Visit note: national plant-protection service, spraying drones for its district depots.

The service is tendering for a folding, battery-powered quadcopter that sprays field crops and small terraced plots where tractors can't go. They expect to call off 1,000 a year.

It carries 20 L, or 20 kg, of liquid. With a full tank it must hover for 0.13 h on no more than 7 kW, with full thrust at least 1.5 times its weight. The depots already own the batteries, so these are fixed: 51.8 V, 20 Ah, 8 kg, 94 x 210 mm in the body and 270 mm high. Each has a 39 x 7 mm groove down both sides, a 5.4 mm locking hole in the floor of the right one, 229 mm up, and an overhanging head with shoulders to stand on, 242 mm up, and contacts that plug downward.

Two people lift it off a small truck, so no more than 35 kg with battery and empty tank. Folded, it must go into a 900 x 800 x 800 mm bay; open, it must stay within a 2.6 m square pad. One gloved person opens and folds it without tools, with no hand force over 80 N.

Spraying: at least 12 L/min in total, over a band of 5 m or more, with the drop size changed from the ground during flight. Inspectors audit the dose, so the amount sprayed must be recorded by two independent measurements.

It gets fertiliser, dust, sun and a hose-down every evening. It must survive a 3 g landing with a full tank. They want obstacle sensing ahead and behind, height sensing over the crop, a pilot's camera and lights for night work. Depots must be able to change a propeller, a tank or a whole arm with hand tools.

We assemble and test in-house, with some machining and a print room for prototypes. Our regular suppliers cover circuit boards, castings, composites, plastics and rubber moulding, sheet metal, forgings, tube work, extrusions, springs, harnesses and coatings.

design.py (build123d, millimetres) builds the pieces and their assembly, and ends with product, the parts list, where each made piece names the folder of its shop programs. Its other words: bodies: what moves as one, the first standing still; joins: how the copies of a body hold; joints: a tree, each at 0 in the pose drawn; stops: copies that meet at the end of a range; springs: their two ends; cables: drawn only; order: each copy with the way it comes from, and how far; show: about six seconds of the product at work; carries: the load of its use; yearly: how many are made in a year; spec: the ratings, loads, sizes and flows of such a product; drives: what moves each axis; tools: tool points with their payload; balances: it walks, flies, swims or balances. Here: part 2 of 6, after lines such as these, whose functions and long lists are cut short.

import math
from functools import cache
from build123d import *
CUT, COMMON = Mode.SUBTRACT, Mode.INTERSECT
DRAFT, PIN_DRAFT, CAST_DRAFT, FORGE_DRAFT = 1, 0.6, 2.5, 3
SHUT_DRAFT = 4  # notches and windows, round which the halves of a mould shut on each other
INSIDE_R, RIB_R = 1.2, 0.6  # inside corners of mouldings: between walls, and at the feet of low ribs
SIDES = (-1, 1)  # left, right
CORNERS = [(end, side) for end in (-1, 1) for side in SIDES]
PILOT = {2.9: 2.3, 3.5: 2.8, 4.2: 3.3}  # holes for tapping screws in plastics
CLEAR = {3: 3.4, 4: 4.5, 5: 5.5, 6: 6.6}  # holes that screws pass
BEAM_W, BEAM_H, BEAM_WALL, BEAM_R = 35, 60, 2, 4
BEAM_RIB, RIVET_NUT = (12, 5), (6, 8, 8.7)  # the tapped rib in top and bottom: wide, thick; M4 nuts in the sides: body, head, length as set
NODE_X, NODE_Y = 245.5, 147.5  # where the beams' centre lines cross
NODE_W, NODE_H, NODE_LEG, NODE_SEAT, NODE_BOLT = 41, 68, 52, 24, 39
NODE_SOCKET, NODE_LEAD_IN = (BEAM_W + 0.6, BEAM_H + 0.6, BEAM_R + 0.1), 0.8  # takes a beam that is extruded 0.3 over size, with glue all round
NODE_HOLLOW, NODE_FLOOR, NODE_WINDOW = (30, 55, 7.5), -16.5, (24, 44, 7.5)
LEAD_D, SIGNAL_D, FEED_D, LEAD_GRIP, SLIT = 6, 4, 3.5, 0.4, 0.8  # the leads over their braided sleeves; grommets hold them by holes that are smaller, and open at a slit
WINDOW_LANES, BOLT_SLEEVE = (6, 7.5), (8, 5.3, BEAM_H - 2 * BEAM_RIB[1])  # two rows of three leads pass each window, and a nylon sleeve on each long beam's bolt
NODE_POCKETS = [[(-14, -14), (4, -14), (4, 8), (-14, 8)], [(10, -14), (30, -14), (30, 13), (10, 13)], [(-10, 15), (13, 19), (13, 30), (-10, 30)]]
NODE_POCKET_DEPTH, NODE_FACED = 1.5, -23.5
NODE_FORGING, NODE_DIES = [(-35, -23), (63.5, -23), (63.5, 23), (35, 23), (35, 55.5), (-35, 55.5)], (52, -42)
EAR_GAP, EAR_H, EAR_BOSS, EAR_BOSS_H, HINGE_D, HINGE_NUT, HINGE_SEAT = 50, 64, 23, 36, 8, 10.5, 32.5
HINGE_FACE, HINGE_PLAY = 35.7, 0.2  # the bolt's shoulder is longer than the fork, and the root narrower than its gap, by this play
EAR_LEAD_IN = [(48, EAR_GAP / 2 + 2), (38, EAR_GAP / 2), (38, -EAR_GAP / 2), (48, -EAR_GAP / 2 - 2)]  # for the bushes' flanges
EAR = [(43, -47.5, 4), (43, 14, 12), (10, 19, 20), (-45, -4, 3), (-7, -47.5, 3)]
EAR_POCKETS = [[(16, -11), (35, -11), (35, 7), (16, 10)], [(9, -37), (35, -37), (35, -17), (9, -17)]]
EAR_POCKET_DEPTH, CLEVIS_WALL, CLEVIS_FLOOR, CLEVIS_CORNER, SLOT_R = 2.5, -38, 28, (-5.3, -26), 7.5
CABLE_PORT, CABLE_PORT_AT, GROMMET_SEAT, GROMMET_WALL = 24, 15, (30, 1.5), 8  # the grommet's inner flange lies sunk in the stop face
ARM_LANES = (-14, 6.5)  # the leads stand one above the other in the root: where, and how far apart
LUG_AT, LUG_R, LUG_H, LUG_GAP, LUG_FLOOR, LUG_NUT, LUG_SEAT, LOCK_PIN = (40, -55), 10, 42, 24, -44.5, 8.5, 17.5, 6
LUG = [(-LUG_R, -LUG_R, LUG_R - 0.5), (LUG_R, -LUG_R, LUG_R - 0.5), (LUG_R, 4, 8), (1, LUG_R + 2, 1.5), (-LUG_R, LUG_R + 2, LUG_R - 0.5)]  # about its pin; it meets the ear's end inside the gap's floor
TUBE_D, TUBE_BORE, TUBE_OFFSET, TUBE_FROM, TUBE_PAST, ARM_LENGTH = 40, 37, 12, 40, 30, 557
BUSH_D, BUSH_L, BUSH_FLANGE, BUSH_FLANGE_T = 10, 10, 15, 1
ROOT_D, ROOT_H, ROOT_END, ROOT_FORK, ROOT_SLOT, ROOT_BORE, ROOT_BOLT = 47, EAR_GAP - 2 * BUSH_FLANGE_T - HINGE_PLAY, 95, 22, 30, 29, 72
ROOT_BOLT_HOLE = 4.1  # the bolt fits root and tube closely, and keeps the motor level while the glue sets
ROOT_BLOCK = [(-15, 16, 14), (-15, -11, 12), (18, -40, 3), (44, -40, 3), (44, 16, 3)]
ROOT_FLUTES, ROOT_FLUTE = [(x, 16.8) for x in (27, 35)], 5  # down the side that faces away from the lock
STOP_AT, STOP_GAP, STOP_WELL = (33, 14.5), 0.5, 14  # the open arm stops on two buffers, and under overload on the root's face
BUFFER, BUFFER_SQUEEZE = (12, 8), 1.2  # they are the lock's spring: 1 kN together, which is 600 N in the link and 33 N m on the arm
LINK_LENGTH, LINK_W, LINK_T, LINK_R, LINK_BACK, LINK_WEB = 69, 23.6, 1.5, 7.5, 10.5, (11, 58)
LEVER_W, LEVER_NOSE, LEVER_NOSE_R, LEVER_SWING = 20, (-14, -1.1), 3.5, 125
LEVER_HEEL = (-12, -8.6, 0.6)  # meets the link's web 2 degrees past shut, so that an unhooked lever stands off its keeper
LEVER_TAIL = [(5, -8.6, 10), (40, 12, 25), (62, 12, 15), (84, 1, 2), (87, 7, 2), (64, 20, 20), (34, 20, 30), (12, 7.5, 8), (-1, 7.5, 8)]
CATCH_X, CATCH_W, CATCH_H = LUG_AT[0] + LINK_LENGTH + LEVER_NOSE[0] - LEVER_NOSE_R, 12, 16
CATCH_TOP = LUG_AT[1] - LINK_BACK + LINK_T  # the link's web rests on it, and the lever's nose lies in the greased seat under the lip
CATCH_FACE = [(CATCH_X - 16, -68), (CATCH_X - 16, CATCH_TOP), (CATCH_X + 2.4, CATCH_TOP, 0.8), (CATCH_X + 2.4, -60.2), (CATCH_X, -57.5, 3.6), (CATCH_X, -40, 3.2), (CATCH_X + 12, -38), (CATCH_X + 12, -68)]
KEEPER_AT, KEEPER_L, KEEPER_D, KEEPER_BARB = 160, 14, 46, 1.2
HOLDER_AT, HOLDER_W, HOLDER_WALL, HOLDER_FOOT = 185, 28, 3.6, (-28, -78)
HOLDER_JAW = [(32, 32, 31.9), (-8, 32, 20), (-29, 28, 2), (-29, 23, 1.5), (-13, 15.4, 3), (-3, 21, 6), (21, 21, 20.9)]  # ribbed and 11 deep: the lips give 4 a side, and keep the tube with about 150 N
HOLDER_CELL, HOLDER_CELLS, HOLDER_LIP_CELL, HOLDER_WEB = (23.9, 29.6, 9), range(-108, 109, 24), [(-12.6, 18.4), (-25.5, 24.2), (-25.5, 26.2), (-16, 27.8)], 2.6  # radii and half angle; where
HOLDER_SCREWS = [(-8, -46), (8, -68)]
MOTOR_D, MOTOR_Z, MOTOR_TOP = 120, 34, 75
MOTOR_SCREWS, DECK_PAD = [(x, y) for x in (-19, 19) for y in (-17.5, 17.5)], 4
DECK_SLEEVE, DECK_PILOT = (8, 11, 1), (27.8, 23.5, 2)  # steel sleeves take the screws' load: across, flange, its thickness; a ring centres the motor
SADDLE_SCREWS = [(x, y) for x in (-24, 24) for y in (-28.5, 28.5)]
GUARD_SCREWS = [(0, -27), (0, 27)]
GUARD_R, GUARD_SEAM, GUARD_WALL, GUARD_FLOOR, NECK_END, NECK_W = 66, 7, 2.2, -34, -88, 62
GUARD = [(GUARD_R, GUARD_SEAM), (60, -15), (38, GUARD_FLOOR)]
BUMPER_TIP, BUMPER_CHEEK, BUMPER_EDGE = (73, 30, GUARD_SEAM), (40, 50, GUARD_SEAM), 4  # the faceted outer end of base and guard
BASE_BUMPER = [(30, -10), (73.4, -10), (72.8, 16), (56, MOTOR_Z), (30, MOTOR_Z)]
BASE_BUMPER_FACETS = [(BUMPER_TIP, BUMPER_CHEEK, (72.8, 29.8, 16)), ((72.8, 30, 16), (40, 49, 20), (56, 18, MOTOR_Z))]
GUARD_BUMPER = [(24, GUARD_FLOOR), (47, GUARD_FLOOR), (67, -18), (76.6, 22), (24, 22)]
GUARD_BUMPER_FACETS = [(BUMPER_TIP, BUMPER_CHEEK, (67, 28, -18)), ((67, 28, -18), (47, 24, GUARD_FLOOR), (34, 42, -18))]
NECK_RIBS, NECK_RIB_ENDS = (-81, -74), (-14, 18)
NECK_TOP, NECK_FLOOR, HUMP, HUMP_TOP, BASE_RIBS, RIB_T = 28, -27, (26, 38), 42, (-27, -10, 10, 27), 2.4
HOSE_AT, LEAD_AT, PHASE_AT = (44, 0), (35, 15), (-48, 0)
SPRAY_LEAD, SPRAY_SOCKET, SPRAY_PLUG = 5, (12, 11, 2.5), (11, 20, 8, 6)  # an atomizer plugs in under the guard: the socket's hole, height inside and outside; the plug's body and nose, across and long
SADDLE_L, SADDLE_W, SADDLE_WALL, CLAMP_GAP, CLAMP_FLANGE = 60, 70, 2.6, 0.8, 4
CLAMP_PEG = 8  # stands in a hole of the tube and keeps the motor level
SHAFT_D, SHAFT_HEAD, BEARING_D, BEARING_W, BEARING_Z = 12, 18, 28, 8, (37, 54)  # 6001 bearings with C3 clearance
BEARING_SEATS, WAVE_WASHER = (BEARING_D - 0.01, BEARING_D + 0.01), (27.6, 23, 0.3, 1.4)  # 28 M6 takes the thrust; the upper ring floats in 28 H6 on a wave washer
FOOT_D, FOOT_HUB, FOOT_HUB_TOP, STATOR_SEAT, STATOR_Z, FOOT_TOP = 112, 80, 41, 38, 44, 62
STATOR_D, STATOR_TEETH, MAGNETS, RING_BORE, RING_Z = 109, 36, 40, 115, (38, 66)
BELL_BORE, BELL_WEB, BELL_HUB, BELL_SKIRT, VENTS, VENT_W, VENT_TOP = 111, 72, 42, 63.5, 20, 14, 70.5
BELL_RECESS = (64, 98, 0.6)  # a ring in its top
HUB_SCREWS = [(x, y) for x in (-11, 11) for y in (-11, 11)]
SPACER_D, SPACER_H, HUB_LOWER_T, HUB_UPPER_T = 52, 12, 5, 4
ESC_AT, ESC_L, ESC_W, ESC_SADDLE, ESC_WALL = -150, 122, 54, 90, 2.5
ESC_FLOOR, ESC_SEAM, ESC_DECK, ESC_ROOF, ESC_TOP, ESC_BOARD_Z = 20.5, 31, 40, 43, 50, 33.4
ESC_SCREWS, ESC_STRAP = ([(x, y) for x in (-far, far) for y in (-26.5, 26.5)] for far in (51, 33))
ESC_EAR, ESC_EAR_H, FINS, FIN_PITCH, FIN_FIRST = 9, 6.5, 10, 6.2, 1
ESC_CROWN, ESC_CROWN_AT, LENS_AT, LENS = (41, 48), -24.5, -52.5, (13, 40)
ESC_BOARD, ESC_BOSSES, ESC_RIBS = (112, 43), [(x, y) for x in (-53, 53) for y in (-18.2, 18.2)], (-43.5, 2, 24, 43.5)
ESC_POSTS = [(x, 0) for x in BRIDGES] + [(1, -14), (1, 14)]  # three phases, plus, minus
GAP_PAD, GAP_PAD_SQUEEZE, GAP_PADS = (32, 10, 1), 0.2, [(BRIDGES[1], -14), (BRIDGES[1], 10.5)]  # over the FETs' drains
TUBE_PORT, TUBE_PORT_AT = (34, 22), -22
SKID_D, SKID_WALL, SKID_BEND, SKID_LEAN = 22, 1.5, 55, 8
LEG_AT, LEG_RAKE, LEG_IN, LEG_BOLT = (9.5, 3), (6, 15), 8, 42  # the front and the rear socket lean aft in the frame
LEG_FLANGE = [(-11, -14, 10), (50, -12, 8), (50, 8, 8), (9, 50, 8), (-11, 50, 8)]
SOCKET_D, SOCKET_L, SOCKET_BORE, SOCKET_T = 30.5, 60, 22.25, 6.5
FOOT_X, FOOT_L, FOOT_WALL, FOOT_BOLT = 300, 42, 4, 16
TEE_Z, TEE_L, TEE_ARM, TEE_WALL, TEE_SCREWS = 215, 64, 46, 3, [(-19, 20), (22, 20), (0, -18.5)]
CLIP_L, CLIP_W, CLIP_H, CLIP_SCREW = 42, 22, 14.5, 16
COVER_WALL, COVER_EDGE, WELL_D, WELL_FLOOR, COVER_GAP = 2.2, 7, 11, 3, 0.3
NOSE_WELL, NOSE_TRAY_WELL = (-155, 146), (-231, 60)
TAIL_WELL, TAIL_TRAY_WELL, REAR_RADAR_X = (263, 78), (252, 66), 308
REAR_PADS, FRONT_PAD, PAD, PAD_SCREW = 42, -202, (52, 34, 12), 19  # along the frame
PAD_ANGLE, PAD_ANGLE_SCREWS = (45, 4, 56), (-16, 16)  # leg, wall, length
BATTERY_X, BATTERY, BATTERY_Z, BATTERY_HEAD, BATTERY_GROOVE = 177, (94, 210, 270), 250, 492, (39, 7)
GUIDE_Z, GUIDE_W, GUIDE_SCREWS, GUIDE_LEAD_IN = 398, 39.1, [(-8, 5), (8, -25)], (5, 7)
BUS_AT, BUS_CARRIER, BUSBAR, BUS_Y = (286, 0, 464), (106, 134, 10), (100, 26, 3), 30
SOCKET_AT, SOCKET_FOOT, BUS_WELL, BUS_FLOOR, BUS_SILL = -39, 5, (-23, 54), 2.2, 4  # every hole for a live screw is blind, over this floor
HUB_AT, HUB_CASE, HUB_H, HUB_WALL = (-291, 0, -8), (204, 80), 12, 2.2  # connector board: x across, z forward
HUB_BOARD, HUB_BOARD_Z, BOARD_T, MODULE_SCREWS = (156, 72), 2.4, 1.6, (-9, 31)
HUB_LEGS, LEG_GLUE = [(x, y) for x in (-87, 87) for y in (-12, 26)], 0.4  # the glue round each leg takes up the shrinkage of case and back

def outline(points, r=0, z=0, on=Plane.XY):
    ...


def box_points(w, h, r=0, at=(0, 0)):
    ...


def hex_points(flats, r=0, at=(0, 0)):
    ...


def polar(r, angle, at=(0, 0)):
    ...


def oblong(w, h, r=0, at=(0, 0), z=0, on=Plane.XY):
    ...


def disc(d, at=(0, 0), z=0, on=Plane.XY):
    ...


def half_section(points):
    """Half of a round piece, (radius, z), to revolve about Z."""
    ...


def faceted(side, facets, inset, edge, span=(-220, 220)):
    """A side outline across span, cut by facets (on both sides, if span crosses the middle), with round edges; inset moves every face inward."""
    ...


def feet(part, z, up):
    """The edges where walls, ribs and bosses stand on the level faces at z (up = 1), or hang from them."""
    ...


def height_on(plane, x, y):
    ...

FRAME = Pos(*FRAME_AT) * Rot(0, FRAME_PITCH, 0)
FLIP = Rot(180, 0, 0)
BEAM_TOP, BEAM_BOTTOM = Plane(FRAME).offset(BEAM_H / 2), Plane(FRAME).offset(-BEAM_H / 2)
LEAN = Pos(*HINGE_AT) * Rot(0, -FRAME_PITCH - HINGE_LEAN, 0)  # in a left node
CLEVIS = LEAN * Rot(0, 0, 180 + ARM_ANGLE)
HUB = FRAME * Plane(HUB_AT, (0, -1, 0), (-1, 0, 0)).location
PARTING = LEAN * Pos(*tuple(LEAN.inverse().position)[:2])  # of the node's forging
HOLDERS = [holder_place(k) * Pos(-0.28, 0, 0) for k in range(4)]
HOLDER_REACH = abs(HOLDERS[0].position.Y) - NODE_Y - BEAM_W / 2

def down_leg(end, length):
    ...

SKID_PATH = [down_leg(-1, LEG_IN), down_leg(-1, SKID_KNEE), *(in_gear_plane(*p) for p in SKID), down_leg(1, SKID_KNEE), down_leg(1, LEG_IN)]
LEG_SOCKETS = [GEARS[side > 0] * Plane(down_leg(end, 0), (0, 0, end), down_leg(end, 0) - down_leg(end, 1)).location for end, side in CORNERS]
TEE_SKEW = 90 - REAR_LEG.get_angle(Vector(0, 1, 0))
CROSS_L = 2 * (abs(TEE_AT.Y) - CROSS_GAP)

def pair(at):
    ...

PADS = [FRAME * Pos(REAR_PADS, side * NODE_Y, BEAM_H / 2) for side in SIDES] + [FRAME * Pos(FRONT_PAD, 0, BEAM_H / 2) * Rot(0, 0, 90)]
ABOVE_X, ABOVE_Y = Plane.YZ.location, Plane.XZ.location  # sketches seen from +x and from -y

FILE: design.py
FOLD_SIDE = Plane.XZ.location * Rot(180, 0, 0)  # seen from +y
NODE_BOLTS = [(NODE_BOLT, 0), (0, NODE_BOLT)]
FRONT_FACE = box_points(100, 130, 0, (NODE_FACED + 50, 0))
LEG_FACE = box_points(60, 130, 0, (NODE_W / 2 + 33, 0))
END_FACE = box_points(100, 130, 0, (NODE_FACED + 50, 0))
CROSS_FACE = box_points(110, 110, 0, (0, 0))
SLOT_ALONG = box_points(120, EAR_GAP, SLOT_R, (CLEVIS_CORNER[1] + 60, 0))
SLOT_ACROSS = box_points(80, EAR_GAP, SLOT_R, (CLEVIS_CORNER[0] + 40, 0))
PORT_RIM = CABLE_PORT_AT + CABLE_PORT / 2 + 1.5  # the gap between the lugs stops short of the port, whose rim holds the grommet all round
LUG_SLOT = [(LUG_AT[0] + 2 * LUG_R, -LUG_GAP / 2, 4.1), (LUG_AT[0] + 2 * LUG_R, LUG_GAP / 2, 4.1), (PORT_RIM - 3.5, LUG_GAP / 2, 4.1), (PORT_RIM, 0, 1), (PORT_RIM - 3.5, -LUG_GAP / 2, 4.1)]


@cache
def node_forging():
    with BuildPart() as forging:
        extrude(outline(NODE_FORGING, 5, on=PARTING), NODE_DIES[0], taper=FORGE_DRAFT)
        extrude(-outline(NODE_FORGING, 5, on=PARTING), -NODE_DIES[1], taper=FORGE_DRAFT)
        Box(300, 300, NODE_H, mode=COMMON)
        for up in SIDES:
            pockets = [outline(p, 3, z=up * NODE_H / 2) for p in NODE_POCKETS]
            extrude([-p if up > 0 else p for p in pockets], NODE_POCKET_DEPTH, taper=30, mode=CUT)
        extrude(outline(EAR, on=CLEVIS), EAR_H / 2, both=True, taper=FORGE_DRAFT)
        for up in SIDES:
            pockets = [outline(p, 2.5, z=up * EAR_H / 2, on=CLEVIS) for p in EAR_POCKETS]
            extrude([-p if up > 0 else p for p in pockets], EAR_POCKET_DEPTH, taper=15, mode=CUT)
        extrude(disc(EAR_BOSS + 3, on=CLEVIS), EAR_BOSS_H, both=True, taper=FORGE_DRAFT)
        extrude(outline(LUG, on=CLEVIS * Pos(*LUG_AT)), LUG_H / 2, both=True, taper=FORGE_DRAFT)
    return forging.part


@cache
def make_node_left():
    with BuildPart() as node:
        add(node_forging())
        # end faces, and the sockets for the beams
        extrude(-outline(FRONT_FACE, z=-NODE_W / 2, on=ABOVE_X), 40, mode=CUT)
        extrude([outline(END_FACE, z=NODE_LEG, on=ABOVE_X), outline(LEG_FACE, z=NODE_W / 2, on=ABOVE_X), outline(CROSS_FACE, z=NODE_LEG, on=FOLD_SIDE)], 40, mode=CUT)
        extrude([oblong(*NODE_SOCKET, z=NODE_SEAT, on=side) for side in (ABOVE_X, FOLD_SIDE)], 40, mode=CUT)
        extrude([oblong(*NODE_SOCKET, z=NODE_LEG - NODE_LEAD_IN, on=side) for side in (ABOVE_X, FOLD_SIDE)], NODE_LEAD_IN, taper=-45, mode=CUT)
        extrude([oblong(*NODE_HOLLOW, z=NODE_FLOOR, on=ABOVE_X), oblong(*NODE_HOLLOW, z=0, on=FOLD_SIDE)], 60, mode=CUT)
        extrude(oblong(*NODE_WINDOW, z=-NODE_W, on=ABOVE_X), NODE_W, mode=CUT)
        # the clevis: its slot, the lock's lugs, and the cables' way
        extrude(outline(SLOT_ALONG, z=-CLEVIS_FLOOR, on=LEAN * ABOVE_Y), 100, mode=CUT)
        extrude([outline(cut, z=CLEVIS_WALL, on=CLEVIS * FOLD_SIDE) for cut in (SLOT_ACROSS, EAR_LEAD_IN)], 80, mode=CUT)
        extrude(outline(LUG_SLOT, z=-LUG_FLOOR, on=CLEVIS * ABOVE_Y), 30, mode=CUT)
        extrude(disc(CABLE_PORT, (CABLE_PORT_AT, 0), -CLEVIS_WALL - 1, CLEVIS * ABOVE_Y), 40, mode=CUT)
        extrude(disc(GROMMET_SEAT[0], (CABLE_PORT_AT, 0), -CLEVIS_WALL, CLEVIS * ABOVE_Y), GROMMET_SEAT[1], mode=CUT)
        for face in (CLEVIS, CLEVIS * FLIP):
            lug = (LUG_AT[0], LUG_AT[1] * (1 if face is CLEVIS else -1))
            extrude(disc(EAR_BOSS + 3, z=HINGE_FACE, on=face), 1, mode=CUT)
            extrude([outline(hex_points(HINGE_NUT, 1.6), z=HINGE_SEAT, on=face), outline(hex_points(LUG_NUT, 1.6, lug), z=LUG_SEAT, on=face)], 10, mode=CUT)
        extrude([disc(HINGE_D + 0.1, on=CLEVIS), disc(LOCK_PIN + 0.1, LUG_AT, on=CLEVIS)], 40, both=True, mode=CUT)
        extrude([disc(CLEAR[5], at) for at in NODE_BOLTS], NODE_H, both=True, mode=CUT)
    return node.part


def make_node_right():
    return mirrored(make_node_left(), Plane.XZ)


def make_window_grommet():
    """It lines a node's window, whose outer face is z = 0, and grips the leads; the row at +x takes an arm's."""
    (w, h, r), (across, up), wall = NODE_WINDOW, WINDOW_LANES, NODE_W / 2 + NODE_FLOOR
    rows = {across: (LEAD_D, SIGNAL_D, LEAD_D), -across: (FEED_D,) * 3}
    with BuildPart() as grommet:
        extrude(oblong(w + 5, h + 5, r + 2.5), 2, taper=10)
        extrude(-oblong(w + 0.4, h + 0.4, r + 0.2), wall)
        bead = extrude(-oblong(w + 1.4, h + 1.4, r + 0.7, z=-wall), 2)
        chamfer(bead.faces().sort_by(Axis.Z)[0].edges(), 1.2)
        extrude([disc(d - LEAD_GRIP, (x, k * up)) for x, row in rows.items() for k, d in enumerate(row, -1)], 2 * wall, both=True, mode=CUT)
        extrude([oblong(SLIT, h, at=(x, h / 2 - up)) for x in rows], 2 * wall, both=True, mode=CUT)
    return grommet.part


def on_beam(at, up):
    """The head of an upright screw in a well on the beam's top (up = 1) or bottom."""
    return Pos(*at, height_on(BEAM_TOP if up > 0 else BEAM_BOTTOM, *at) + up * WELL_FLOOR) * Rot(90 - 90 * up, 0, 0)


GUIDES = [Plane((BATTERY_X, side * (NODE_Y - BEAM_W / 2), (GUIDE_Z + BATTERY_HEAD) / 2), (side, 0, 0), (0, -side, 0)).location for side in SIDES]
PAD_BRACKET = FRAME * Pos(BEAM_W / 2 - NODE_X, 0, BEAM_H / 2)
NODE_BOLT_PLACES = [FRAME * Pos(end * (NODE_X - x), side * (NODE_Y - y), NODE_H / 2) for end, side in CORNERS for x, y in NODE_BOLTS]
SIDE_SCREWS = {  # M4 screws in the beams' rivet nuts: where each head bears, and what lies under it
    "Holder screw": ([holder * Pos(HOLDER_REACH - HOLDER_WALL - 0.1, y, z) * Rot(0, -90, 0) for holder in HOLDERS for z, y in HOLDER_SCREWS], HOLDER_WALL + 0.1),
    "Guide screw": ([guide * Pos(*at, 3) for guide in GUIDES for at in GUIDE_SCREWS], 3),
    "Angle screw": ([PAD_BRACKET * Pos(PAD_ANGLE[1], y, -PAD_ANGLE[0] + 12) * Rot(0, 90, 0) for y in PAD_ANGLE_SCREWS], PAD_ANGLE[1]),
    "Case screw": ([HUB * Pos(*at, HUB_AT[0] + NODE_X + BEAM_W / 2 + HUB_WALL) for at in HUB_LEGS], HUB_WALL),
}
HOSE_CLIP, HOSE_CLIP_AT = (10, 1.2, 14), 125  # band wide and thick, from the hose to the screw; along the frame
HOSE_CLIPS = [FRAME * Plane((HOSE_CLIP_AT, side * (NODE_Y - HOSE_CLIP[2]), -BEAM_H / 2), (0, side, 0), (0, 0, -1)).location for side in SIDES]
RIB_SCREWS = {  # and those in the beams' ribs
    "Hose screw": ([clip * Pos(HOSE_CLIP[2], 0, 2 * HOSE_CLIP[1]) for clip in HOSE_CLIPS], 2 * HOSE_CLIP[1]),
    "Pad screw": ([pad * Pos(k * PAD_SCREW, 0, 4) for pad in PADS[:2] for k in SIDES], 4),
    "Carrier screw": ([on_beam((BUS_AT[0] + x, y), 1) for x, y in pair(BUS_WELL)], WELL_FLOOR),
    "Tray screw": ([on_beam(at, -1) for at in pair(NOSE_TRAY_WELL) + pair(TAIL_TRAY_WELL)], WELL_FLOOR),
    "Cover screw": ([on_beam(at, 1) for at in pair(NOSE_WELL) + pair(TAIL_WELL)], WELL_FLOOR),
}
RIVET_NUTS, RIB_THREADS = ([place * Pos(0, 0, -under) for places, under in screws.values() for place in places] for screws in (SIDE_SCREWS, RIB_SCREWS))
LONG_BEAM, CROSS_BEAM = 2 * (NODE_X - NODE_SEAT), 2 * (NODE_Y - NODE_SEAT)
BEAMS = {"left": (FRAME * Pos(0, -NODE_Y, 0), LONG_BEAM), "right": (FRAME * Pos(0, NODE_Y, 0), LONG_BEAM),
         "front": (FRAME * Pos(-NODE_X, 0, 0) * Rot(0, 0, 90), CROSS_BEAM), "rear": (FRAME * Pos(NODE_X, 0, 0) * Rot(0, 0, 90), CROSS_BEAM)}


def in_this_beam(which, mouths):
    """Those of the holes' mouths that lie in one beam, in its own frame."""
    place, length = BEAMS[which]
    own = [place.inverse() * mouth for mouth in mouths]
    return [m for m in own if abs(m.position.X) < length / 2 and abs(m.position.Y) < BEAM_W / 2 + 0.1 and abs(m.position.Z) < BEAM_H / 2 + 0.1]


BOLT_HOLES = [place * Pos(0, 0, (BEAM_H - NODE_H) / 2) for place in NODE_BOLT_PLACES]


def beam_hollow():
    y, z, rib, crest = BEAM_W / 2 - BEAM_WALL, BEAM_H / 2 - BEAM_WALL, BEAM_RIB[0] / 2, BEAM_H / 2 - BEAM_RIB[1]
    half = [(y, z, BEAM_R - BEAM_WALL), (rib + 2, z, 1), (rib, crest, 1), (-rib, crest, 1), (-rib - 2, z, 1), (-y, z, BEAM_R - BEAM_WALL)]
    return half + [(-a, -b, r) for a, b, r in half]


def beam(which):
    body, head, _ = RIVET_NUT
    with BuildPart() as box:
        extrude(oblong(BEAM_W, BEAM_H, BEAM_R, on=ABOVE_X), BEAMS[which][1] / 2, both=True)
        extrude(outline(beam_hollow(), on=ABOVE_X), LONG_BEAM, both=True, mode=CUT)
        for mouths, d, depth in ((BOLT_HOLES, CLEAR[5], BEAM_H), (RIB_THREADS, 4, BEAM_RIB[1] + 1), (RIVET_NUTS, body, BEAM_WALL)):
            for mouth in in_this_beam(which, mouths):
                extrude(disc(d, z=1, on=mouth), -depth - 2, mode=CUT)
        for mouth in in_this_beam(which, RIVET_NUTS):
            extrude(-disc(head, on=mouth), (head - body) / 2, taper=45, mode=CUT)
    return box.part


def make_left_beam():
    return beam("left")


def make_right_beam():
    return beam("right")


def make_front_beam():
    return beam("front")


def make_rear_beam():
    return beam("rear")


def make_arm_holder():
    top, bottom = HOLDER_FOOT
    back, (inner, outer, half) = HOLDER_REACH - HOLDER_WALL, HOLDER_CELL
    cells = [[polar(r, a + k * half) for r, k in ((inner, -1), (outer, -1), (outer, 1), (inner, 1))] for a in HOLDER_CELLS] + [[(x, side * y) for x, y in HOLDER_LIP_CELL] for side in SIDES]
    with BuildPart() as holder:
        extrude(outline(HOLDER_JAW + [(x, -y, r) for x, y, r in HOLDER_JAW[::-1]]), HOLDER_W / 2, both=True, taper=DRAFT)
        for a, b in (((27.4, 14.6), (back + 2, top - 2)), ((6, -30.6), (back + 2, top - 8))):
            length, angle = math.dist(a, b), math.degrees(math.atan2(b[1] - a[1], b[0] - a[0]))
            extrude(oblong(length, 3.2, 0.6, (length / 2, 0), on=Pos(*a) * Rot(0, 0, angle)), HOLDER_W / 2 - 1, both=True, taper=DRAFT)
        extrude(outline([(27, 14), (28, 0), (20, -20), (5, -30), (back + 1, bottom + 1), (back + 1, top - 2)]), HOLDER_WEB / 2, both=True, taper=5)
        extrude(outline([(back - 0.1, top), (back - 0.1, bottom), (back + 8, bottom), (back + 8, top)], 1), HOLDER_W / 2, both=True, taper=DRAFT)
        split(bisect_by=Plane.YZ.offset(HOLDER_REACH), keep=Keep.BOTTOM)
        extrude([-outline(cell, 0.8, HOLDER_W / 2) for cell in cells] + [outline(cell, 0.8, -HOLDER_W / 2) for cell in cells], (HOLDER_W - HOLDER_WEB) / 2, taper=DRAFT, mode=CUT)
        extrude([disc(CLEAR[4], (y, z), back - 1, ABOVE_X) for z, y in HOLDER_SCREWS], 6, mode=CUT)
    return holder.part


PAD_ANGLE_HOLES = [(FRONT_PAD + NODE_X - BEAM_W / 2, k * PAD_SCREW) for k in SIDES]


def make_pad_bracket():
    leg, wall, length = PAD_ANGLE
    with BuildPart() as bracket:
        extrude(outline([(0, 0), (leg, 0), (leg, -wall), (wall, -wall), (wall, -leg), (0, -leg)], on=ABOVE_Y), length / 2, both=True)
        extrude([disc(CLEAR[4], (y, 12 - leg), on=ABOVE_X) for y in PAD_ANGLE_SCREWS], wall, mode=CUT)
        extrude([disc(4, at) for at in PAD_ANGLE_HOLES], -wall, mode=CUT)
    return bracket.part


# Arm root and lock
ON_TUBE = Pos(0, -TUBE_OFFSET, 0)
ROOT_FACE, STOP_DEPTH = CLEVIS_WALL + STOP_GAP, BUFFER[1] - BUFFER_SQUEEZE - STOP_GAP
ROOT_STOP = [(0, ROOT_FACE - 16), (60, ROOT_FACE - 16), (60, ROOT_FACE), (0, ROOT_FACE)]
STOPS = [Pos(x, ROOT_FACE + STOP_DEPTH, z) * ABOVE_Y for x, z in pair(STOP_AT)]
ROOT_NOTCH = box_points(90, ROOT_SLOT, 0, (-TUBE_OFFSET, 0))


@cache
def root_forging():
    with BuildPart() as forging:
        extrude(outline(ROOT_BLOCK), ROOT_H / 2 + 1, both=True, taper=FORGE_DRAFT)
        extrude([disc(ROOT_FLUTE, at) for at in ROOT_FLUTES], ROOT_H / 2 + 1, both=True, taper=-FORGE_DRAFT, mode=CUT)
        extrude(oblong(ROOT_BOLT - 20, 15, 7, (ROOT_BOLT / 2 + 18, -TUBE_OFFSET)), ROOT_H / 2 + 1, both=True, taper=FORGE_DRAFT)
        with Locations(ON_TUBE * Rot(0, 90, 0)):
            add(Solid.revolve(half_section([(0, 36), (ROOT_D / 2, 36), (ROOT_D / 2, ROOT_END + 0.8, 0.7), (0, ROOT_END + 2.4)]), 360, Axis.Z))
        extrude(outline([(CATCH_X - CATCH_W - 12, -32), (CATCH_X - CATCH_W + 2, CATCH_TOP - 0.8, 3), (CATCH_X + 3.2, CATCH_TOP - 0.8, 1), (CATCH_X + 3.2, -32)]), CATCH_H / 2, both=True, taper=FORGE_DRAFT)
    return forging.part


def make_arm_root():
    with BuildPart() as root:
        add(root_forging())
        extrude(oblong(2 * ROOT_END, 200), ROOT_H / 2, both=True, mode=COMMON)
        extrude([outline(ROOT_STOP), outline(CATCH_FACE)], ROOT_H, both=True, mode=CUT)
        extrude(-outline(ROOT_NOTCH, z=ROOT_FORK, on=ABOVE_X), 50, mode=CUT)
        extrude(disc(TUBE_D + 0.2, z=TUBE_FROM, on=ON_TUBE * ABOVE_X), ROOT_END, mode=CUT)
        extrude(disc(ROOT_BORE, z=ROOT_FORK - 1, on=ON_TUBE * ABOVE_X), ROOT_END, mode=CUT)
        with Locations(ON_TUBE * Pos(ROOT_END, 0, 0) * Rot(0, 90, 0)):
            Cone(TUBE_D / 2 + 0.1, TUBE_D / 2 + 0.7, 0.6, align=(Align.CENTER, Align.CENTER, Align.MAX), mode=CUT)
        extrude([disc(BUSH_D), disc(ROOT_BOLT_HOLE, (ROOT_BOLT, -TUBE_OFFSET))], ROOT_H, both=True, mode=CUT)
        extrude([disc(STOP_WELL, on=stop) for stop in STOPS], STOP_DEPTH, mode=CUT)
    return root.part


ROOT_CUP = (1.5, 11, TUBE_FROM - ROOT_FORK - 1)  # its flange; where its floor begins and ends


def make_root_grommet():
    """A cup that lines the root's bore, whose mouth is z = 0; its floor grips the leads, so that they slide in the clevis's grommet only."""
    (flange, floor, end), r, (x, pitch) = ROOT_CUP, ROOT_BORE / 2, ARM_LANES
    with BuildPart() as cup:
        extrude(disc(ROOT_BORE + 0.5), end, taper=PIN_DRAFT)
        extrude(-oblong(ROOT_BORE + 6, ROOT_SLOT - 0.2, r), flange)
        revolve(half_section([(0, -flange - 1), (r, -flange - 1), (r, -flange), (r - 1.5, -flange, 1.2), (r - 2.5, floor, 2), (0, floor)]), Axis.Z, mode=CUT)
        extrude([disc(d - LEAD_GRIP, (x + TUBE_OFFSET, k * pitch)) for k, d in enumerate((LEAD_D, SIGNAL_D, LEAD_D), -1)], end, mode=CUT)
        extrude(oblong(SLIT, ROOT_BORE, at=(x + TUBE_OFFSET, r - pitch)), end, both=True, mode=CUT)
    return cup.part


LINK_HOLES = [(LOCK_PIN + 0.2, (x, 0)) for x in (0, LINK_LENGTH)]

def make_lock_link():
    inner = LINK_W / 2 - LINK_T
    channel = [(0, -LINK_W / 2), (-LINK_BACK, -LINK_W / 2, 2 * LINK_T), (-LINK_BACK, LINK_W / 2, 2 * LINK_T), (0, LINK_W / 2),
               (0, inner), (LINK_T - LINK_BACK, inner, LINK_T), (LINK_T - LINK_BACK, -inner, LINK_T), (0, -inner)]
    with BuildPart() as link:
        extrude(outline(channel, z=LINK_WEB[0], on=ABOVE_X), LINK_WEB[1] - LINK_WEB[0])
        extrude([oblong(LINK_LENGTH + 2 * LINK_R, 2 * LINK_R - 1, LINK_R - 0.5, (LINK_LENGTH / 2, 0), z) for z in (-LINK_W / 2, inner)], LINK_T)
        extrude([disc(d, at) for d, at in LINK_HOLES], LINK_W, both=True, mode=CUT)
    return link.part


def lever_outline():
    """The nose is a circle between tangents from the heel and from the hub."""
    nose, ends = Vector(*LEVER_NOSE), [Vector(*p[:2]) for p in (LEVER_TAIL[-1], LEVER_HEEL)]
    flanks = [Axis(end, (nose - end).rotate(Axis.Z, hand * math.degrees(math.asin(LEVER_NOSE_R / (nose - end).length)))) for end, hand in zip(ends, SIDES)]
    apex = flanks[0].intersect(flanks[1])
    return [(apex.X, apex.Y, LEVER_NOSE_R), LEVER_HEEL, *LEVER_TAIL]


def make_lock_lever():
    with BuildPart() as lever:
        extrude(outline(lever_outline()), LEVER_W / 2, both=True)
        extrude(disc(LOCK_PIN + 0.1), LEVER_W, both=True, mode=CUT)
    return lever.part


def make_lever_keeper():
    """x toward the lever, z along the tube; the barbs slope at 28 degrees, and let go to a pull of about 30 N."""
    jaw, tail = LEVER_W / 2 + 0.1, -LUG_AT[1] - TUBE_OFFSET - LEVER_TAIL[1][1]
    tip = jaw - 0.1 - KEEPER_BARB
    hook = [(18, jaw), (tail, jaw), (tail + 2.4, tip), (tail + 3.2, tip), (tail + 6.5, jaw + 1.2), (tail + 6.5, jaw + 3, 1), (16, jaw + 3)]
    with BuildPart() as keeper:
        extrude(disc(KEEPER_D), KEEPER_L / 2, both=True, taper=PIN_DRAFT)
        extrude([outline([(p[0], side * p[1], *p[2:]) for p in hook]) for side in SIDES], KEEPER_L / 2, both=True, taper=PIN_DRAFT)
        extrude(disc(TUBE_D - 1), KEEPER_L / 2, both=True, taper=-PIN_DRAFT, mode=CUT)  # stretched over the tube
    return keeper.part


# Landing gear
SOCKET_SEATS = {end: LEG_SOCKETS[k].inverse() * FRAME * Pos(end * NODE_X, end * NODE_Y, -NODE_H / 2) * Rot(0, 0, 90 + 90 * end) for end, k in ((-1, 0), (1, 3))}
SOCKET_FLAT = SOCKET_D / 2 + 1 - (LEG_BOLT + 4) * math.tan(math.radians(DRAFT))  # where the cross bolt bears


@cache
def socket_casting(end):
    with BuildPart() as casting:
        extrude([-disc(SOCKET_D, z=8), -oblong(SOCKET_D + 2, 13, 2, z=8)], SOCKET_L + 8, taper=DRAFT)
        split(bisect_by=Plane(SOCKET_SEATS[end]), keep=Keep.BOTTOM)
        extrude(-outline(LEG_FLANGE, on=SOCKET_SEATS[end]), SOCKET_T, taper=21)
        extrude(disc(SOCKET_BORE - 0.4, z=-SOCKET_L), SOCKET_L + 10, taper=0.75, mode=CUT)
    return casting.part


@cache
def leg_socket(end):
    with BuildPart() as socket:
        add(socket_casting(end))
        extrude(disc(SOCKET_BORE), SOCKET_L + 1, both=True, mode=CUT)
        extrude(disc(CLEAR[5], (0, -LEG_BOLT), on=ABOVE_X), SOCKET_D, both=True, mode=CUT)
        extrude([disc(5, at, on=SOCKET_SEATS[end]) for at in NODE_BOLTS], -SOCKET_T - 1, mode=CUT)
    return socket.part


def mirrored(piece, about):
    with BuildPart() as other:
        add(piece)
        mirror(about=about, mode=Mode.REPLACE)
    return other.part


def make_socket_front_left():
    return leg_socket(-1)


def make_socket_front_right():
    return mirrored(leg_socket(-1), Plane.YZ)


def make_socket_rear_left():
    return mirrored(leg_socket(1), Plane.YZ)


def make_socket_rear_right():
    return leg_socket(1)


def make_skid():
    with BuildPart() as skid:
        with BuildLine() as path:
            FilletPolyline(*SKID_PATH, radius=SKID_BEND)
        with BuildSketch(Plane(SKID_PATH[0], z_dir=SKID_PATH[1] - SKID_PATH[0])):
            Circle(SKID_D / 2)
            Circle(SKID_D / 2 - SKID_WALL, mode=CUT)
        sweep(path=path.wire())
        extrude([disc(CLEAR[5], tuple(down_leg(end, LEG_BOLT))[:2]) for end in SIDES], SKID_D, both=True, mode=CUT)
    return skid.part


def make_cross_tube():
    with BuildPart() as tube:
        Cylinder(SKID_D / 2, CROSS_L)
        Cylinder(SKID_D / 2 - SKID_WALL, CROSS_L, mode=CUT)
    return tube.part


def make_foot():
    half, sole = SKID_D / 2 + FOOT_WALL, -SKID_D / 2 - FOOT_WALL
    with BuildPart() as foot:
        extrude(outline([(-FOOT_L / 2, sole, 1), (FOOT_L / 2, sole, 1), (FOOT_L / 2, -4, 4), (0, FOOT_BOLT + 15, 8), (-FOOT_L / 2, -4, 4)], on=ABOVE_Y), half, both=True)
        extrude(oblong(2 * half, 80, 7, (0, sole + 40), on=ABOVE_X), FOOT_L, both=True, mode=COMMON)
        extrude(oblong(SKID_D, 80, SKID_D / 2, (0, 40 - SKID_D / 2), on=ABOVE_X), FOOT_L, both=True, mode=CUT)
        with Locations((0, 0, sole)), GridLocations(7, 1, 5, 1):
            Box(2.5, 2 * half, 2.4, mode=CUT)
        extrude(disc(CLEAR[4], (0, FOOT_BOLT), on=ABOVE_Y), half, both=True, mode=CUT)
    return foot.part


TEE_BRANCH = Rot(0, 0, -TEE_SKEW) * FOLD_SIDE
TEE_FLANGE, TEE_BOSS = 4, 12


def tee_half(tapped):
    """Half a tee, above its joint: the leg along x, the cross tube toward +y, or toward -y if tapped."""
    outer = SKID_D / 2 + TEE_WALL
    with BuildPart() as tee:
        with Locations(Rot(0, 90, 0)):
            add(Solid.revolve(half_section([(0, -TEE_L / 2), (outer - 2.5, -TEE_L / 2), (outer, 1.5 - TEE_L / 2), (outer, TEE_L / 2 - 1.5), (outer - 2.5, TEE_L / 2), (0, TEE_L / 2)]), 360, Axis.Z))
        with Locations(TEE_BRANCH):
            add(Solid.revolve(half_section([(0, 0), (outer - 0.4, 0), (outer - 0.4, TEE_ARM - 1.5), (outer - 2.5, TEE_ARM), (0, TEE_ARM)]), 360, Axis.Z))
        extrude(outline([(-29, 8), (-10, -24, 6), (10, -24, 6), (29, 8), (29, 26, 6), (14, 40, 4), (-7, 40, 4), (-29, 23, 6)], 2), TEE_FLANGE, taper=5)
        if tapped:
            extrude([disc(8, at) for at in TEE_SCREWS], TEE_BOSS, taper=DRAFT)
        split(bisect_by=Plane.XY.offset(CLAMP_GAP / 2))
        extrude(disc(SKID_D, on=ABOVE_X), TEE_L, both=True, mode=CUT)
        extrude(disc(SKID_D, z=0, on=TEE_BRANCH), TEE_L, mode=CUT)
        extrude([disc(PILOT[3.5] + 0.1 if tapped else 4, at) for at in TEE_SCREWS], TEE_BOSS + 1, taper=PIN_DRAFT, mode=CUT)
        if tapped:
            mirror(about=Plane.XZ, mode=Mode.REPLACE)
    return tee.part


def make_tee_cap():
    return tee_half(False)


def make_tee_body():
    return tee_half(True)


CLIP = [(-CLIP_L / 2, CLAMP_GAP / 2, 0.5), (CLIP_L / 2, CLAMP_GAP / 2, 0.5), (CLIP_L / 2, CLIP_H, 2), (-CLIP_L / 2, CLIP_H, 2)]


def make_tube_clip():
    with BuildPart() as clip:
        extrude(outline(CLIP, on=ABOVE_Y), CLIP_W / 2, both=True)
        extrude(disc(SKID_D, on=ABOVE_Y), CLIP_W, both=True, mode=CUT)
        extrude([disc(CLEAR[4], (k * CLIP_SCREW, 0)) for k in SIDES], CLIP_H, mode=CUT)
    return clip.part


# Motor base, guard and speed controller
def base_skin(inset):
    low = GUARD_SEAM - 1
    with BuildPart() as skin:
        revolve(half_section([(0, low), (GUARD_R + 0.1 - inset, low), (GUARD_R - 1 - inset, 16, 10), (MOTOR_D / 2 + 0.5 - inset, MOTOR_Z - inset, 3 - inset), (0, MOTOR_Z - inset)]), Axis.Z)
        neck = [(-NECK_W / 2 + inset, low), (NECK_W / 2 - inset, low), (NECK_W / 2 - 1 - inset, 20 - inset / 2, 3), (NECK_W / 2 - 9 - inset / 2, NECK_TOP - inset, 3),
                (HUMP[1] / 2 - inset, NECK_TOP - inset), (HUMP[1] / 2 - 3 - inset, HUMP_TOP - inset, 4 - inset)]
        neck = neck[1:] + [(-p[0], *p[1:]) for p in neck[:0:-1]]
        side = [(NECK_END + inset, low), (-40, low), (-40, NECK_TOP + 2), (NECK_END + HUMP[0] - inset, NECK_TOP + 2), (NECK_END + HUMP[0] - 1 - inset, HUMP_TOP + 1), (NECK_END + 1 + inset, HUMP_TOP + 1)]
        body = (Solid.extrude(outline(neck, z=NECK_END, on=ABOVE_X), (60, 0, 0)) & Solid.extrude(outline(side, z=-50, on=ABOVE_Y), (0, -100, 0))).solid()
        ends = [edge for edge in body.edges() if edge.center().Z > NECK_TOP + 3 and edge.bounding_box().size.X < 3]
        add(body.fillet(INSIDE_R, ends) if inset else body)
        add(faceted(BASE_BUMPER, BASE_BUMPER_FACETS, inset, BUMPER_EDGE))
    return skin.part


def neck_ribs(z):
    return [oblong(RIB_T + 0.6, 3, 1, (x, side * (NECK_W / 2 - 0.4)), z) for x in NECK_RIBS for side in SIDES]


def tube_notch(up):
    """The way of the tube through the neck's end wall, open to the seam."""
    r, lean = TUBE_D / 2 + 1, math.tan(math.radians(SHUT_DRAFT))
    flank = [(r - r * lean, -up * r, r - 0.5), (r + TUBE_D * lean, up * TUBE_D)]
    return outline(flank + [(-p[0], *p[1:]) for p in flank[::-1]], z=NECK_END - 30, on=ABOVE_X)


LEAD_NOTCH = [(-12, 10), (12, 10), (11, 32, 3), (-11, 32, 3)]


def make_motor_base():
    deck, low, wide, root = MOTOR_Z - GUARD_WALL, CLAMP_GAP / 2, 2 * SADDLE_SCREWS[1][1], RIB_T + 0.6
    with BuildPart() as base:
        add(base_skin(0))
        extrude(neck_ribs(GUARD_SEAM), NECK_RIB_ENDS[1] - GUARD_SEAM, taper=DRAFT)
        add(base_skin(GUARD_WALL), mode=CUT)
        split(bisect_by=Plane.XY.offset(GUARD_SEAM))
        extrude([tube_notch(-1), outline(LEAD_NOTCH, z=NECK_END - 30, on=ABOVE_X)], 36, mode=CUT)
        # the saddle is a block, cored between its ribs, with the bosses of the clamp's screws at its corners
        extrude(-oblong(2 * BASE_RIBS[-1] + root, wide + root, 2, z=deck), deck - low, taper=PIN_DRAFT)
        extrude([oblong(b - a - RIB_T, wide - RIB_T, 1.6, ((a + b) / 2, 0), low) for a, b in zip(BASE_RIBS, BASE_RIBS[1:])], deck - low, taper=PIN_DRAFT, mode=CUT)
        extrude([-disc(10.4, at, deck) for at in SADDLE_SCREWS], deck - low, taper=PIN_DRAFT)
        fillet([edge for edge in base.edges(Select.NEW) if edge.length > TUBE_D / 2], 1.5)
        fillet([edge for edge in feet(base.part, deck, -1) if edge.center().X ** 2 + edge.center().Y ** 2 < (0.8 * wide) ** 2], INSIDE_R)
        extrude([disc(12.6, at, MOTOR_Z - DECK_PAD) for at in MOTOR_SCREWS], DECK_PAD - GUARD_WALL, taper=-45)
        extrude(disc(DECK_PILOT[0], z=MOTOR_Z), DECK_PILOT[2], taper=3)
        extrude(disc(DECK_PILOT[1], z=MOTOR_Z), DECK_PILOT[2], taper=-3, mode=CUT)
        extrude(disc(TUBE_D, on=ABOVE_X), SADDLE_L / 2 + 1, both=True, mode=CUT)
        extrude([-disc(6, at, MOTOR_Z) for at in SADDLE_SCREWS], 14, taper=DRAFT, mode=CUT)
        extrude([disc(PILOT[4.2] + 0.2, at) for at in SADDLE_SCREWS], MOTOR_Z - 13, taper=PIN_DRAFT, mode=CUT)
        extrude([disc(DECK_SLEEVE[0] - 0.05, at, MOTOR_Z - DECK_PAD) for at in MOTOR_SCREWS], DECK_PAD, mode=CUT)
        extrude([disc(15, z=MOTOR_Z - DECK_PAD), disc(16, PHASE_AT, MOTOR_Z - DECK_PAD)], DECK_PAD + 1, mode=CUT)
    return base.part


def half_clamp(length, width, ribs, rib_width):
    """The lower half of a tube clamp: shell, flange and ribs."""
    outer, top = TUBE_D / 2 + SADDLE_WALL, -CLAMP_GAP / 2
    with BuildPart() as clamp:
        extrude(disc(2 * outer, on=ABOVE_X), length / 2, both=True)
        extrude(-oblong(length, 2 * outer + 2, z=top), outer + 1, taper=DRAFT, mode=COMMON)
        extrude(-oblong(length + 1, width, 5, z=top), CLAMP_FLANGE, taper=3)
        extrude([-oblong(RIB_T + 0.6, rib_width, 1, (x, 0), top) for x in ribs], outer - 1, taper=DRAFT)
        extrude(disc(TUBE_D, on=ABOVE_X), length, both=True, mode=CUT)
    return clamp.part


def make_motor_clamp():
    with BuildPart() as clamp:
        add(half_clamp(SADDLE_L - 1, SADDLE_W, (-10, 10), 54))
        extrude([-disc(10, at, -CLAMP_GAP / 2) for at in GUARD_SCREWS], -GUARD_FLOOR - GUARD_WALL - CLAMP_GAP / 2, taper=DRAFT)
        extrude([-disc(5.6, at) for at in GUARD_SCREWS], 15, taper=DRAFT, mode=CUT)
        extrude([disc(PILOT[4.2] + 0.2, at, GUARD_FLOOR) for at in GUARD_SCREWS], -GUARD_FLOOR - 10, taper=PIN_DRAFT, mode=CUT)
        extrude([disc(CLEAR[4], at) for at in SADDLE_SCREWS], -CLAMP_FLANGE - 1, mode=CUT)
        extrude(disc(CLAMP_PEG, z=-TUBE_D / 2 - 0.5), 2.8, taper=DRAFT)
    return clamp.part


def guard_skin(inset):
    (r0, z0), (r1, z1), (r2, z2) = GUARD
    with BuildPart() as skin:
        revolve(half_section([(0, z0 + 1), (r0 + 0.3 - inset * 1.04, z0 + 1), (r1 - inset * 0.9, z1 + inset * 0.5, 12 - inset), (r2 - inset * 0.4, z2 + inset, 5 - inset), (0, z2 + inset)]), Axis.Z)
        add(faceted(GUARD_BUMPER, GUARD_BUMPER_FACETS, inset, BUMPER_EDGE))
        neck = [(NECK_W / 2 - inset, z0 + 1), (NECK_W / 2 - 1 - inset, -16 + inset / 2, 3), (NECK_W / 2 - 11 - inset / 2, NECK_FLOOR + inset, 3)]
        neck += [(-p[0], *p[1:]) for p in neck[::-1]]
        side = [(NECK_END + inset, z0 + 1), (NECK_END + 1 + inset, NECK_FLOOR - 1), (-20, NECK_FLOOR - 1), (-20, z0 + 1)]
        add(Solid.extrude(outline(neck, z=NECK_END, on=ABOVE_X), (60, 0, 0)) & Solid.extrude(outline(side, z=-50, on=ABOVE_Y), (0, -100, 0)))
    return skin.part


def hose_hole():
    """Like the hole for the atomizer's socket, it is a drain on the front arms."""
    return Solid.extrude_taper(-disc(18, HOSE_AT, -12), (0, 0, -24), SHUT_DRAFT)


def make_motor_guard():
    with BuildPart() as guard:
        add(guard_skin(0))
        extrude([-rib for rib in neck_ribs(GUARD_SEAM)], GUARD_SEAM - NECK_RIB_ENDS[0], taper=DRAFT)
        add(guard_skin(GUARD_WALL), mode=CUT)
        split(bisect_by=Plane.XY.offset(GUARD_SEAM - COVER_GAP), keep=Keep.BOTTOM)
        extrude(tube_notch(1), 36, mode=CUT)
        extrude([disc(CLEAR[4], at, GUARD_FLOOR) for at in GUARD_SCREWS] + [disc(SPRAY_SOCKET[0], LEAD_AT, GUARD_FLOOR)], 4, mode=CUT)
        add(hose_hole(), mode=CUT)
    return guard.part


PHASE_NOTCH = [(-13, ESC_SEAM + 1), (-12, ESC_FLOOR + 3.2, 2), (12, ESC_FLOOR + 3.2, 2), (13, ESC_SEAM + 1)]


def make_controller_tray():
    deep, wide = ESC_FLOOR - CLAMP_GAP / 2, ESC_W - 1
    with BuildPart() as tray:
        extrude(oblong(ESC_L + 0.4, ESC_W + 0.4, 5, z=ESC_FLOOR), ESC_SEAM - ESC_FLOOR, taper=DRAFT)
        extrude(-oblong(ESC_L - 2 * ESC_WALL, ESC_W - 2 * ESC_WALL, 3, z=ESC_SEAM), ESC_SEAM - ESC_FLOOR - ESC_WALL, taper=DRAFT, mode=CUT)
        fillet(feet(tray.part, ESC_FLOOR + ESC_WALL, 1), INSIDE_R)
        # the saddle is a block, cored between its ribs
        extrude(-oblong(ESC_SADDLE - 0.2, wide, 2, z=ESC_FLOOR), deep, taper=DRAFT)
        fillet(feet(tray.part, ESC_FLOOR, -1), RIB_R)
        cells = [oblong(b - a - RIB_T + 0.3, wide - 2 * ESC_WALL, 2, ((a + b) / 2, 0), CLAMP_GAP / 2) for a, b in zip(ESC_RIBS, ESC_RIBS[1:])]
        extrude(cells, deep, taper=DRAFT, mode=CUT)
        fillet(tray.edges(Select.LAST).group_by(Axis.Z)[-1], INSIDE_R)
        extrude([disc(ESC_EAR + 0.4, at, ESC_FLOOR) for at in ESC_SCREWS], ESC_SEAM - ESC_FLOOR, taper=DRAFT)
        extrude([-disc(ESC_EAR - 0.4, at, ESC_FLOOR) for at in ESC_STRAP], deep, taper=DRAFT)
        extrude(disc(TUBE_D, on=ABOVE_X), ESC_L, both=True, mode=CUT)
        extrude([-disc(CLEAR[3] + 0.2, at, ESC_SEAM) for at in ESC_SCREWS], ESC_SEAM - ESC_FLOOR, taper=PIN_DRAFT, mode=CUT)
        extrude([disc(PILOT[3.5] + 0.2, at) for at in ESC_STRAP], ESC_FLOOR - 2, taper=PIN_DRAFT, mode=CUT)
        extrude(oblong(TUBE_PORT[0] + 5, TUBE_PORT[1] + 5, 8.5, (TUBE_PORT_AT, 0), ESC_FLOOR), ESC_WALL, mode=CUT)
        extrude(outline(PHASE_NOTCH, z=ESC_L / 2 - 4, on=ABOVE_X), 6, mode=CUT)
    return tray.part


def make_controller_clamp():
    with BuildPart() as clamp:
        add(half_clamp(ESC_SADDLE - 1, ESC_W, (-41.5, -25, 25, 41.5), ESC_W - 5))
        extrude([-disc(ESC_EAR + 0.4, at, -CLAMP_GAP / 2) for at in ESC_STRAP], CLAMP_FLANGE, taper=3)
        extrude([disc(3.9, at) for at in ESC_STRAP], -CLAMP_FLANGE - 1, mode=CUT)
    return clamp.part


@cache
def case_casting():
    """Two pedestals under the fins press the gap pads on the board."""
    inner, low, board, step = ESC_ROOF - ESC_WALL, ESC_DECK - ESC_WALL, ESC_BOARD_Z + BOARD_T, ESC_CROWN_AT + ESC_CROWN[0] / 2
    with BuildPart() as room:
        extrude(oblong(ESC_L - 2 * ESC_WALL + 0.4, ESC_W - 2 * ESC_WALL + 0.4, 3, z=ESC_SEAM), inner - ESC_SEAM, taper=3.5)
        extrude(outline([(step - 1.8, low), (ESC_L, low), (ESC_L, inner), (step - 2, inner)], on=ABOVE_Y), ESC_W, both=True, mode=CUT)
    with BuildPart() as case:
        extrude(oblong(ESC_L, ESC_W, 5, z=ESC_SEAM), ESC_ROOF - ESC_SEAM, taper=CAST_DRAFT)
        extrude(outline([(step + 0.6, ESC_DECK), (ESC_L, ESC_DECK), (ESC_L, ESC_ROOF), (step, ESC_ROOF)], on=ABOVE_Y), ESC_W, both=True, mode=CUT)
        extrude([disc(ESC_EAR, at, ESC_SEAM) for at in ESC_SCREWS], ESC_EAR_H, taper=CAST_DRAFT)
        extrude(oblong(*ESC_CROWN, 4, (ESC_CROWN_AT, 0), ESC_ROOF), ESC_TOP - ESC_ROOF, taper=12)
        fins = [oblong(2.6, ESC_W - 3, 1, (FIN_FIRST + k * FIN_PITCH, 0), ESC_DECK) for k in range(FINS)]
        add(extrude(fins, ESC_TOP - ESC_DECK, taper=3.5, mode=Mode.PRIVATE) & extrude(oblong(ESC_W - 3.6, 30, 6, (0, ESC_TOP - 16), on=ABOVE_X), ESC_L, both=True, mode=Mode.PRIVATE))
        extrude([disc(7, at, ESC_DECK) for at in ESC_BOSSES[2:]], ESC_ROOF - ESC_DECK, taper=5)
        add(room.part, mode=CUT)
        extrude(oblong(ESC_CROWN[0] - 4, ESC_CROWN[1] - 4, 3, (ESC_CROWN_AT, 0), inner), ESC_TOP - 2 - inner, taper=12, mode=CUT)
        for x, y in ESC_SCREWS:
            roof = (low if x > 0 else inner) + 0.5
            extrude(-oblong(ESC_EAR, 3.6, 1, (x, y * 0.9), roof), roof - ESC_SEAM, taper=CAST_DRAFT)
        for at in ESC_BOSSES:
            extrude(disc(5.6, at, board), (low if at[0] > 0 else inner) + 0.5 - board, taper=-5)
        extrude([oblong(GAP_PAD[0] + 0.6, GAP_PAD[1] + 0.6, 1, at, board + GAP_PAD[2] - GAP_PAD_SQUEEZE) for at in GAP_PADS], 2, taper=-10)
        extrude(oblong(LENS[0] - 5, LENS[1] - 12, 2, (LENS_AT, 0), inner), ESC_WALL, taper=6, mode=CUT)
    return case.part


BOARD_TAP = 5.3


@cache
def make_controller_case():
    with BuildPart() as case:
        add(case_casting())
        extrude([disc(3, at, ESC_SEAM) for at in ESC_SCREWS], ESC_EAR_H + 1.2, mode=CUT)
        extrude([disc(2.5, at, ESC_BOARD_Z + BOARD_T) for at in ESC_BOSSES], BOARD_TAP, mode=CUT)
    return case.part


def lens_hollow():
    return Solid.extrude_taper(oblong(LENS[0] - 4, LENS[1] - 4, 2.2), (0, 0, 4), 12)


def make_lamp_lens():
    with BuildPart() as lens:
        extrude(oblong(*LENS, 4), 6, taper=12)
        add(lens_hollow(), mode=CUT)
    return lens.part


POST_D_PIN = 5


def make_controller_board():
    with BuildPart() as board:
        extrude(oblong(*ESC_BOARD, 2), BOARD_T)
        extrude([disc(POST_D_PIN + 0.2, at) for at in ESC_POSTS] + [disc(2.7, at) for at in ESC_BOSSES], BOARD_T, mode=CUT)
    return board.part


# Motor and propeller
FOOT = [(0, MOTOR_Z), (FOOT_D / 2, MOTOR_Z), (FOOT_D / 2, MOTOR_Z + 2.5), (FOOT_HUB / 2 + 1.5, MOTOR_Z + 2.5), (FOOT_HUB / 2, FOOT_HUB_TOP), (STATOR_SEAT / 2 + 3, FOOT_HUB_TOP),
        (STATOR_SEAT / 2 + 3, STATOR_Z), (STATOR_SEAT / 2 - 0.02, STATOR_Z), (STATOR_SEAT / 2 - 0.02, FOOT_TOP - 0.6), (STATOR_SEAT / 2 - 0.62, FOOT_TOP), (0, FOOT_TOP)]
FOOT_BORE, PHASE_HOLE, FOOT_SHOULDERS = 24, 13, (BEARING_Z[0] + BEARING_W, BEARING_Z[1] - WAVE_WASHER[3])


def make_motor_foot():
    (low, high), (seat, slide) = FOOT_SHOULDERS, (d / 2 for d in BEARING_SEATS)
    with BuildPart() as foot:
        revolve(half_section(FOOT), Axis.Z)
        revolve(half_section([(0, MOTOR_Z), (seat + 0.5, MOTOR_Z), (seat, MOTOR_Z + 0.5), (seat, low), (FOOT_BORE / 2, low), (FOOT_BORE / 2, high), (slide, high), (slide, FOOT_TOP - 0.5), (slide + 0.5, FOOT_TOP), (0, FOOT_TOP)]), Axis.Z, mode=CUT)
        extrude([disc(5, at, MOTOR_Z) for at in MOTOR_SCREWS] + [disc(PHASE_HOLE, PHASE_AT, MOTOR_Z)], 8, mode=CUT)
    return foot.part


BELL = [(MOTOR_D / 2 - 2.5, MOTOR_TOP), (MOTOR_D / 2, MOTOR_TOP - 2.5), (MOTOR_D / 2, RING_Z[1]), (RING_BORE / 2 - 0.03, RING_Z[1]), (RING_BORE / 2 - 0.03, BELL_SKIRT)]
BELL_HOLLOW, INNER_RING = (BELL_HUB / 2, BELL_BORE / 2), 16.6


def make_motor_bell():
    with BuildPart() as bell:
        revolve(half_section([(0, MOTOR_TOP), *BELL, (INNER_RING / 2, BELL_SKIRT), (INNER_RING / 2, FOOT_TOP), (0, FOOT_TOP)]), Axis.Z)
        revolve(half_section([(BELL_HOLLOW[0], FOOT_TOP), (BELL_HOLLOW[1], FOOT_TOP), (BELL_HOLLOW[1], BELL_WEB), (BELL_HOLLOW[0], BELL_WEB)]), Axis.Z, mode=CUT)
        extrude(disc(BELL_RECESS[1], z=MOTOR_TOP) - disc(BELL_RECESS[0], z=MOTOR_TOP), -BELL_RECESS[2], mode=CUT)
        with Locations((0, 0, VENT_TOP)), PolarLocations(MOTOR_D / 2 - 2, VENTS):
            Box(14, VENT_W, 10, align=(Align.CENTER, Align.CENTER, Align.MAX), mode=CUT)
        extrude([disc(SHAFT_D, z=FOOT_TOP)] + [disc(4, at, FOOT_TOP) for at in HUB_SCREWS], MOTOR_TOP - FOOT_TOP, mode=CUT)
    return bell.part


SHAFT_END, SHAFT_SHOULDER, SHAFT_TOP, SHAFT_TAP = BEARING_Z[0] + 0.2, MOTOR_TOP + 3, MOTOR_TOP + SPACER_H + HUB_LOWER_T, 12
JOURNAL, BELL_SEAT = SHAFT_D + 0.005, SHAFT_D + 0.04  # 12 k5 in the bearings; the screw clamps both inner rings, their spacer and the bell against the head
SHAFT = [(SHAFT_D / 2 - 0.5, SHAFT_END), (JOURNAL / 2, SHAFT_END + 0.5), (JOURNAL / 2, FOOT_TOP + 0.5), (BELL_SEAT / 2, FOOT_TOP + 1), (BELL_SEAT / 2, MOTOR_TOP),
         (SHAFT_HEAD / 2 - 0.03, MOTOR_TOP), (SHAFT_HEAD / 2 - 0.03, SHAFT_SHOULDER - 0.5)]
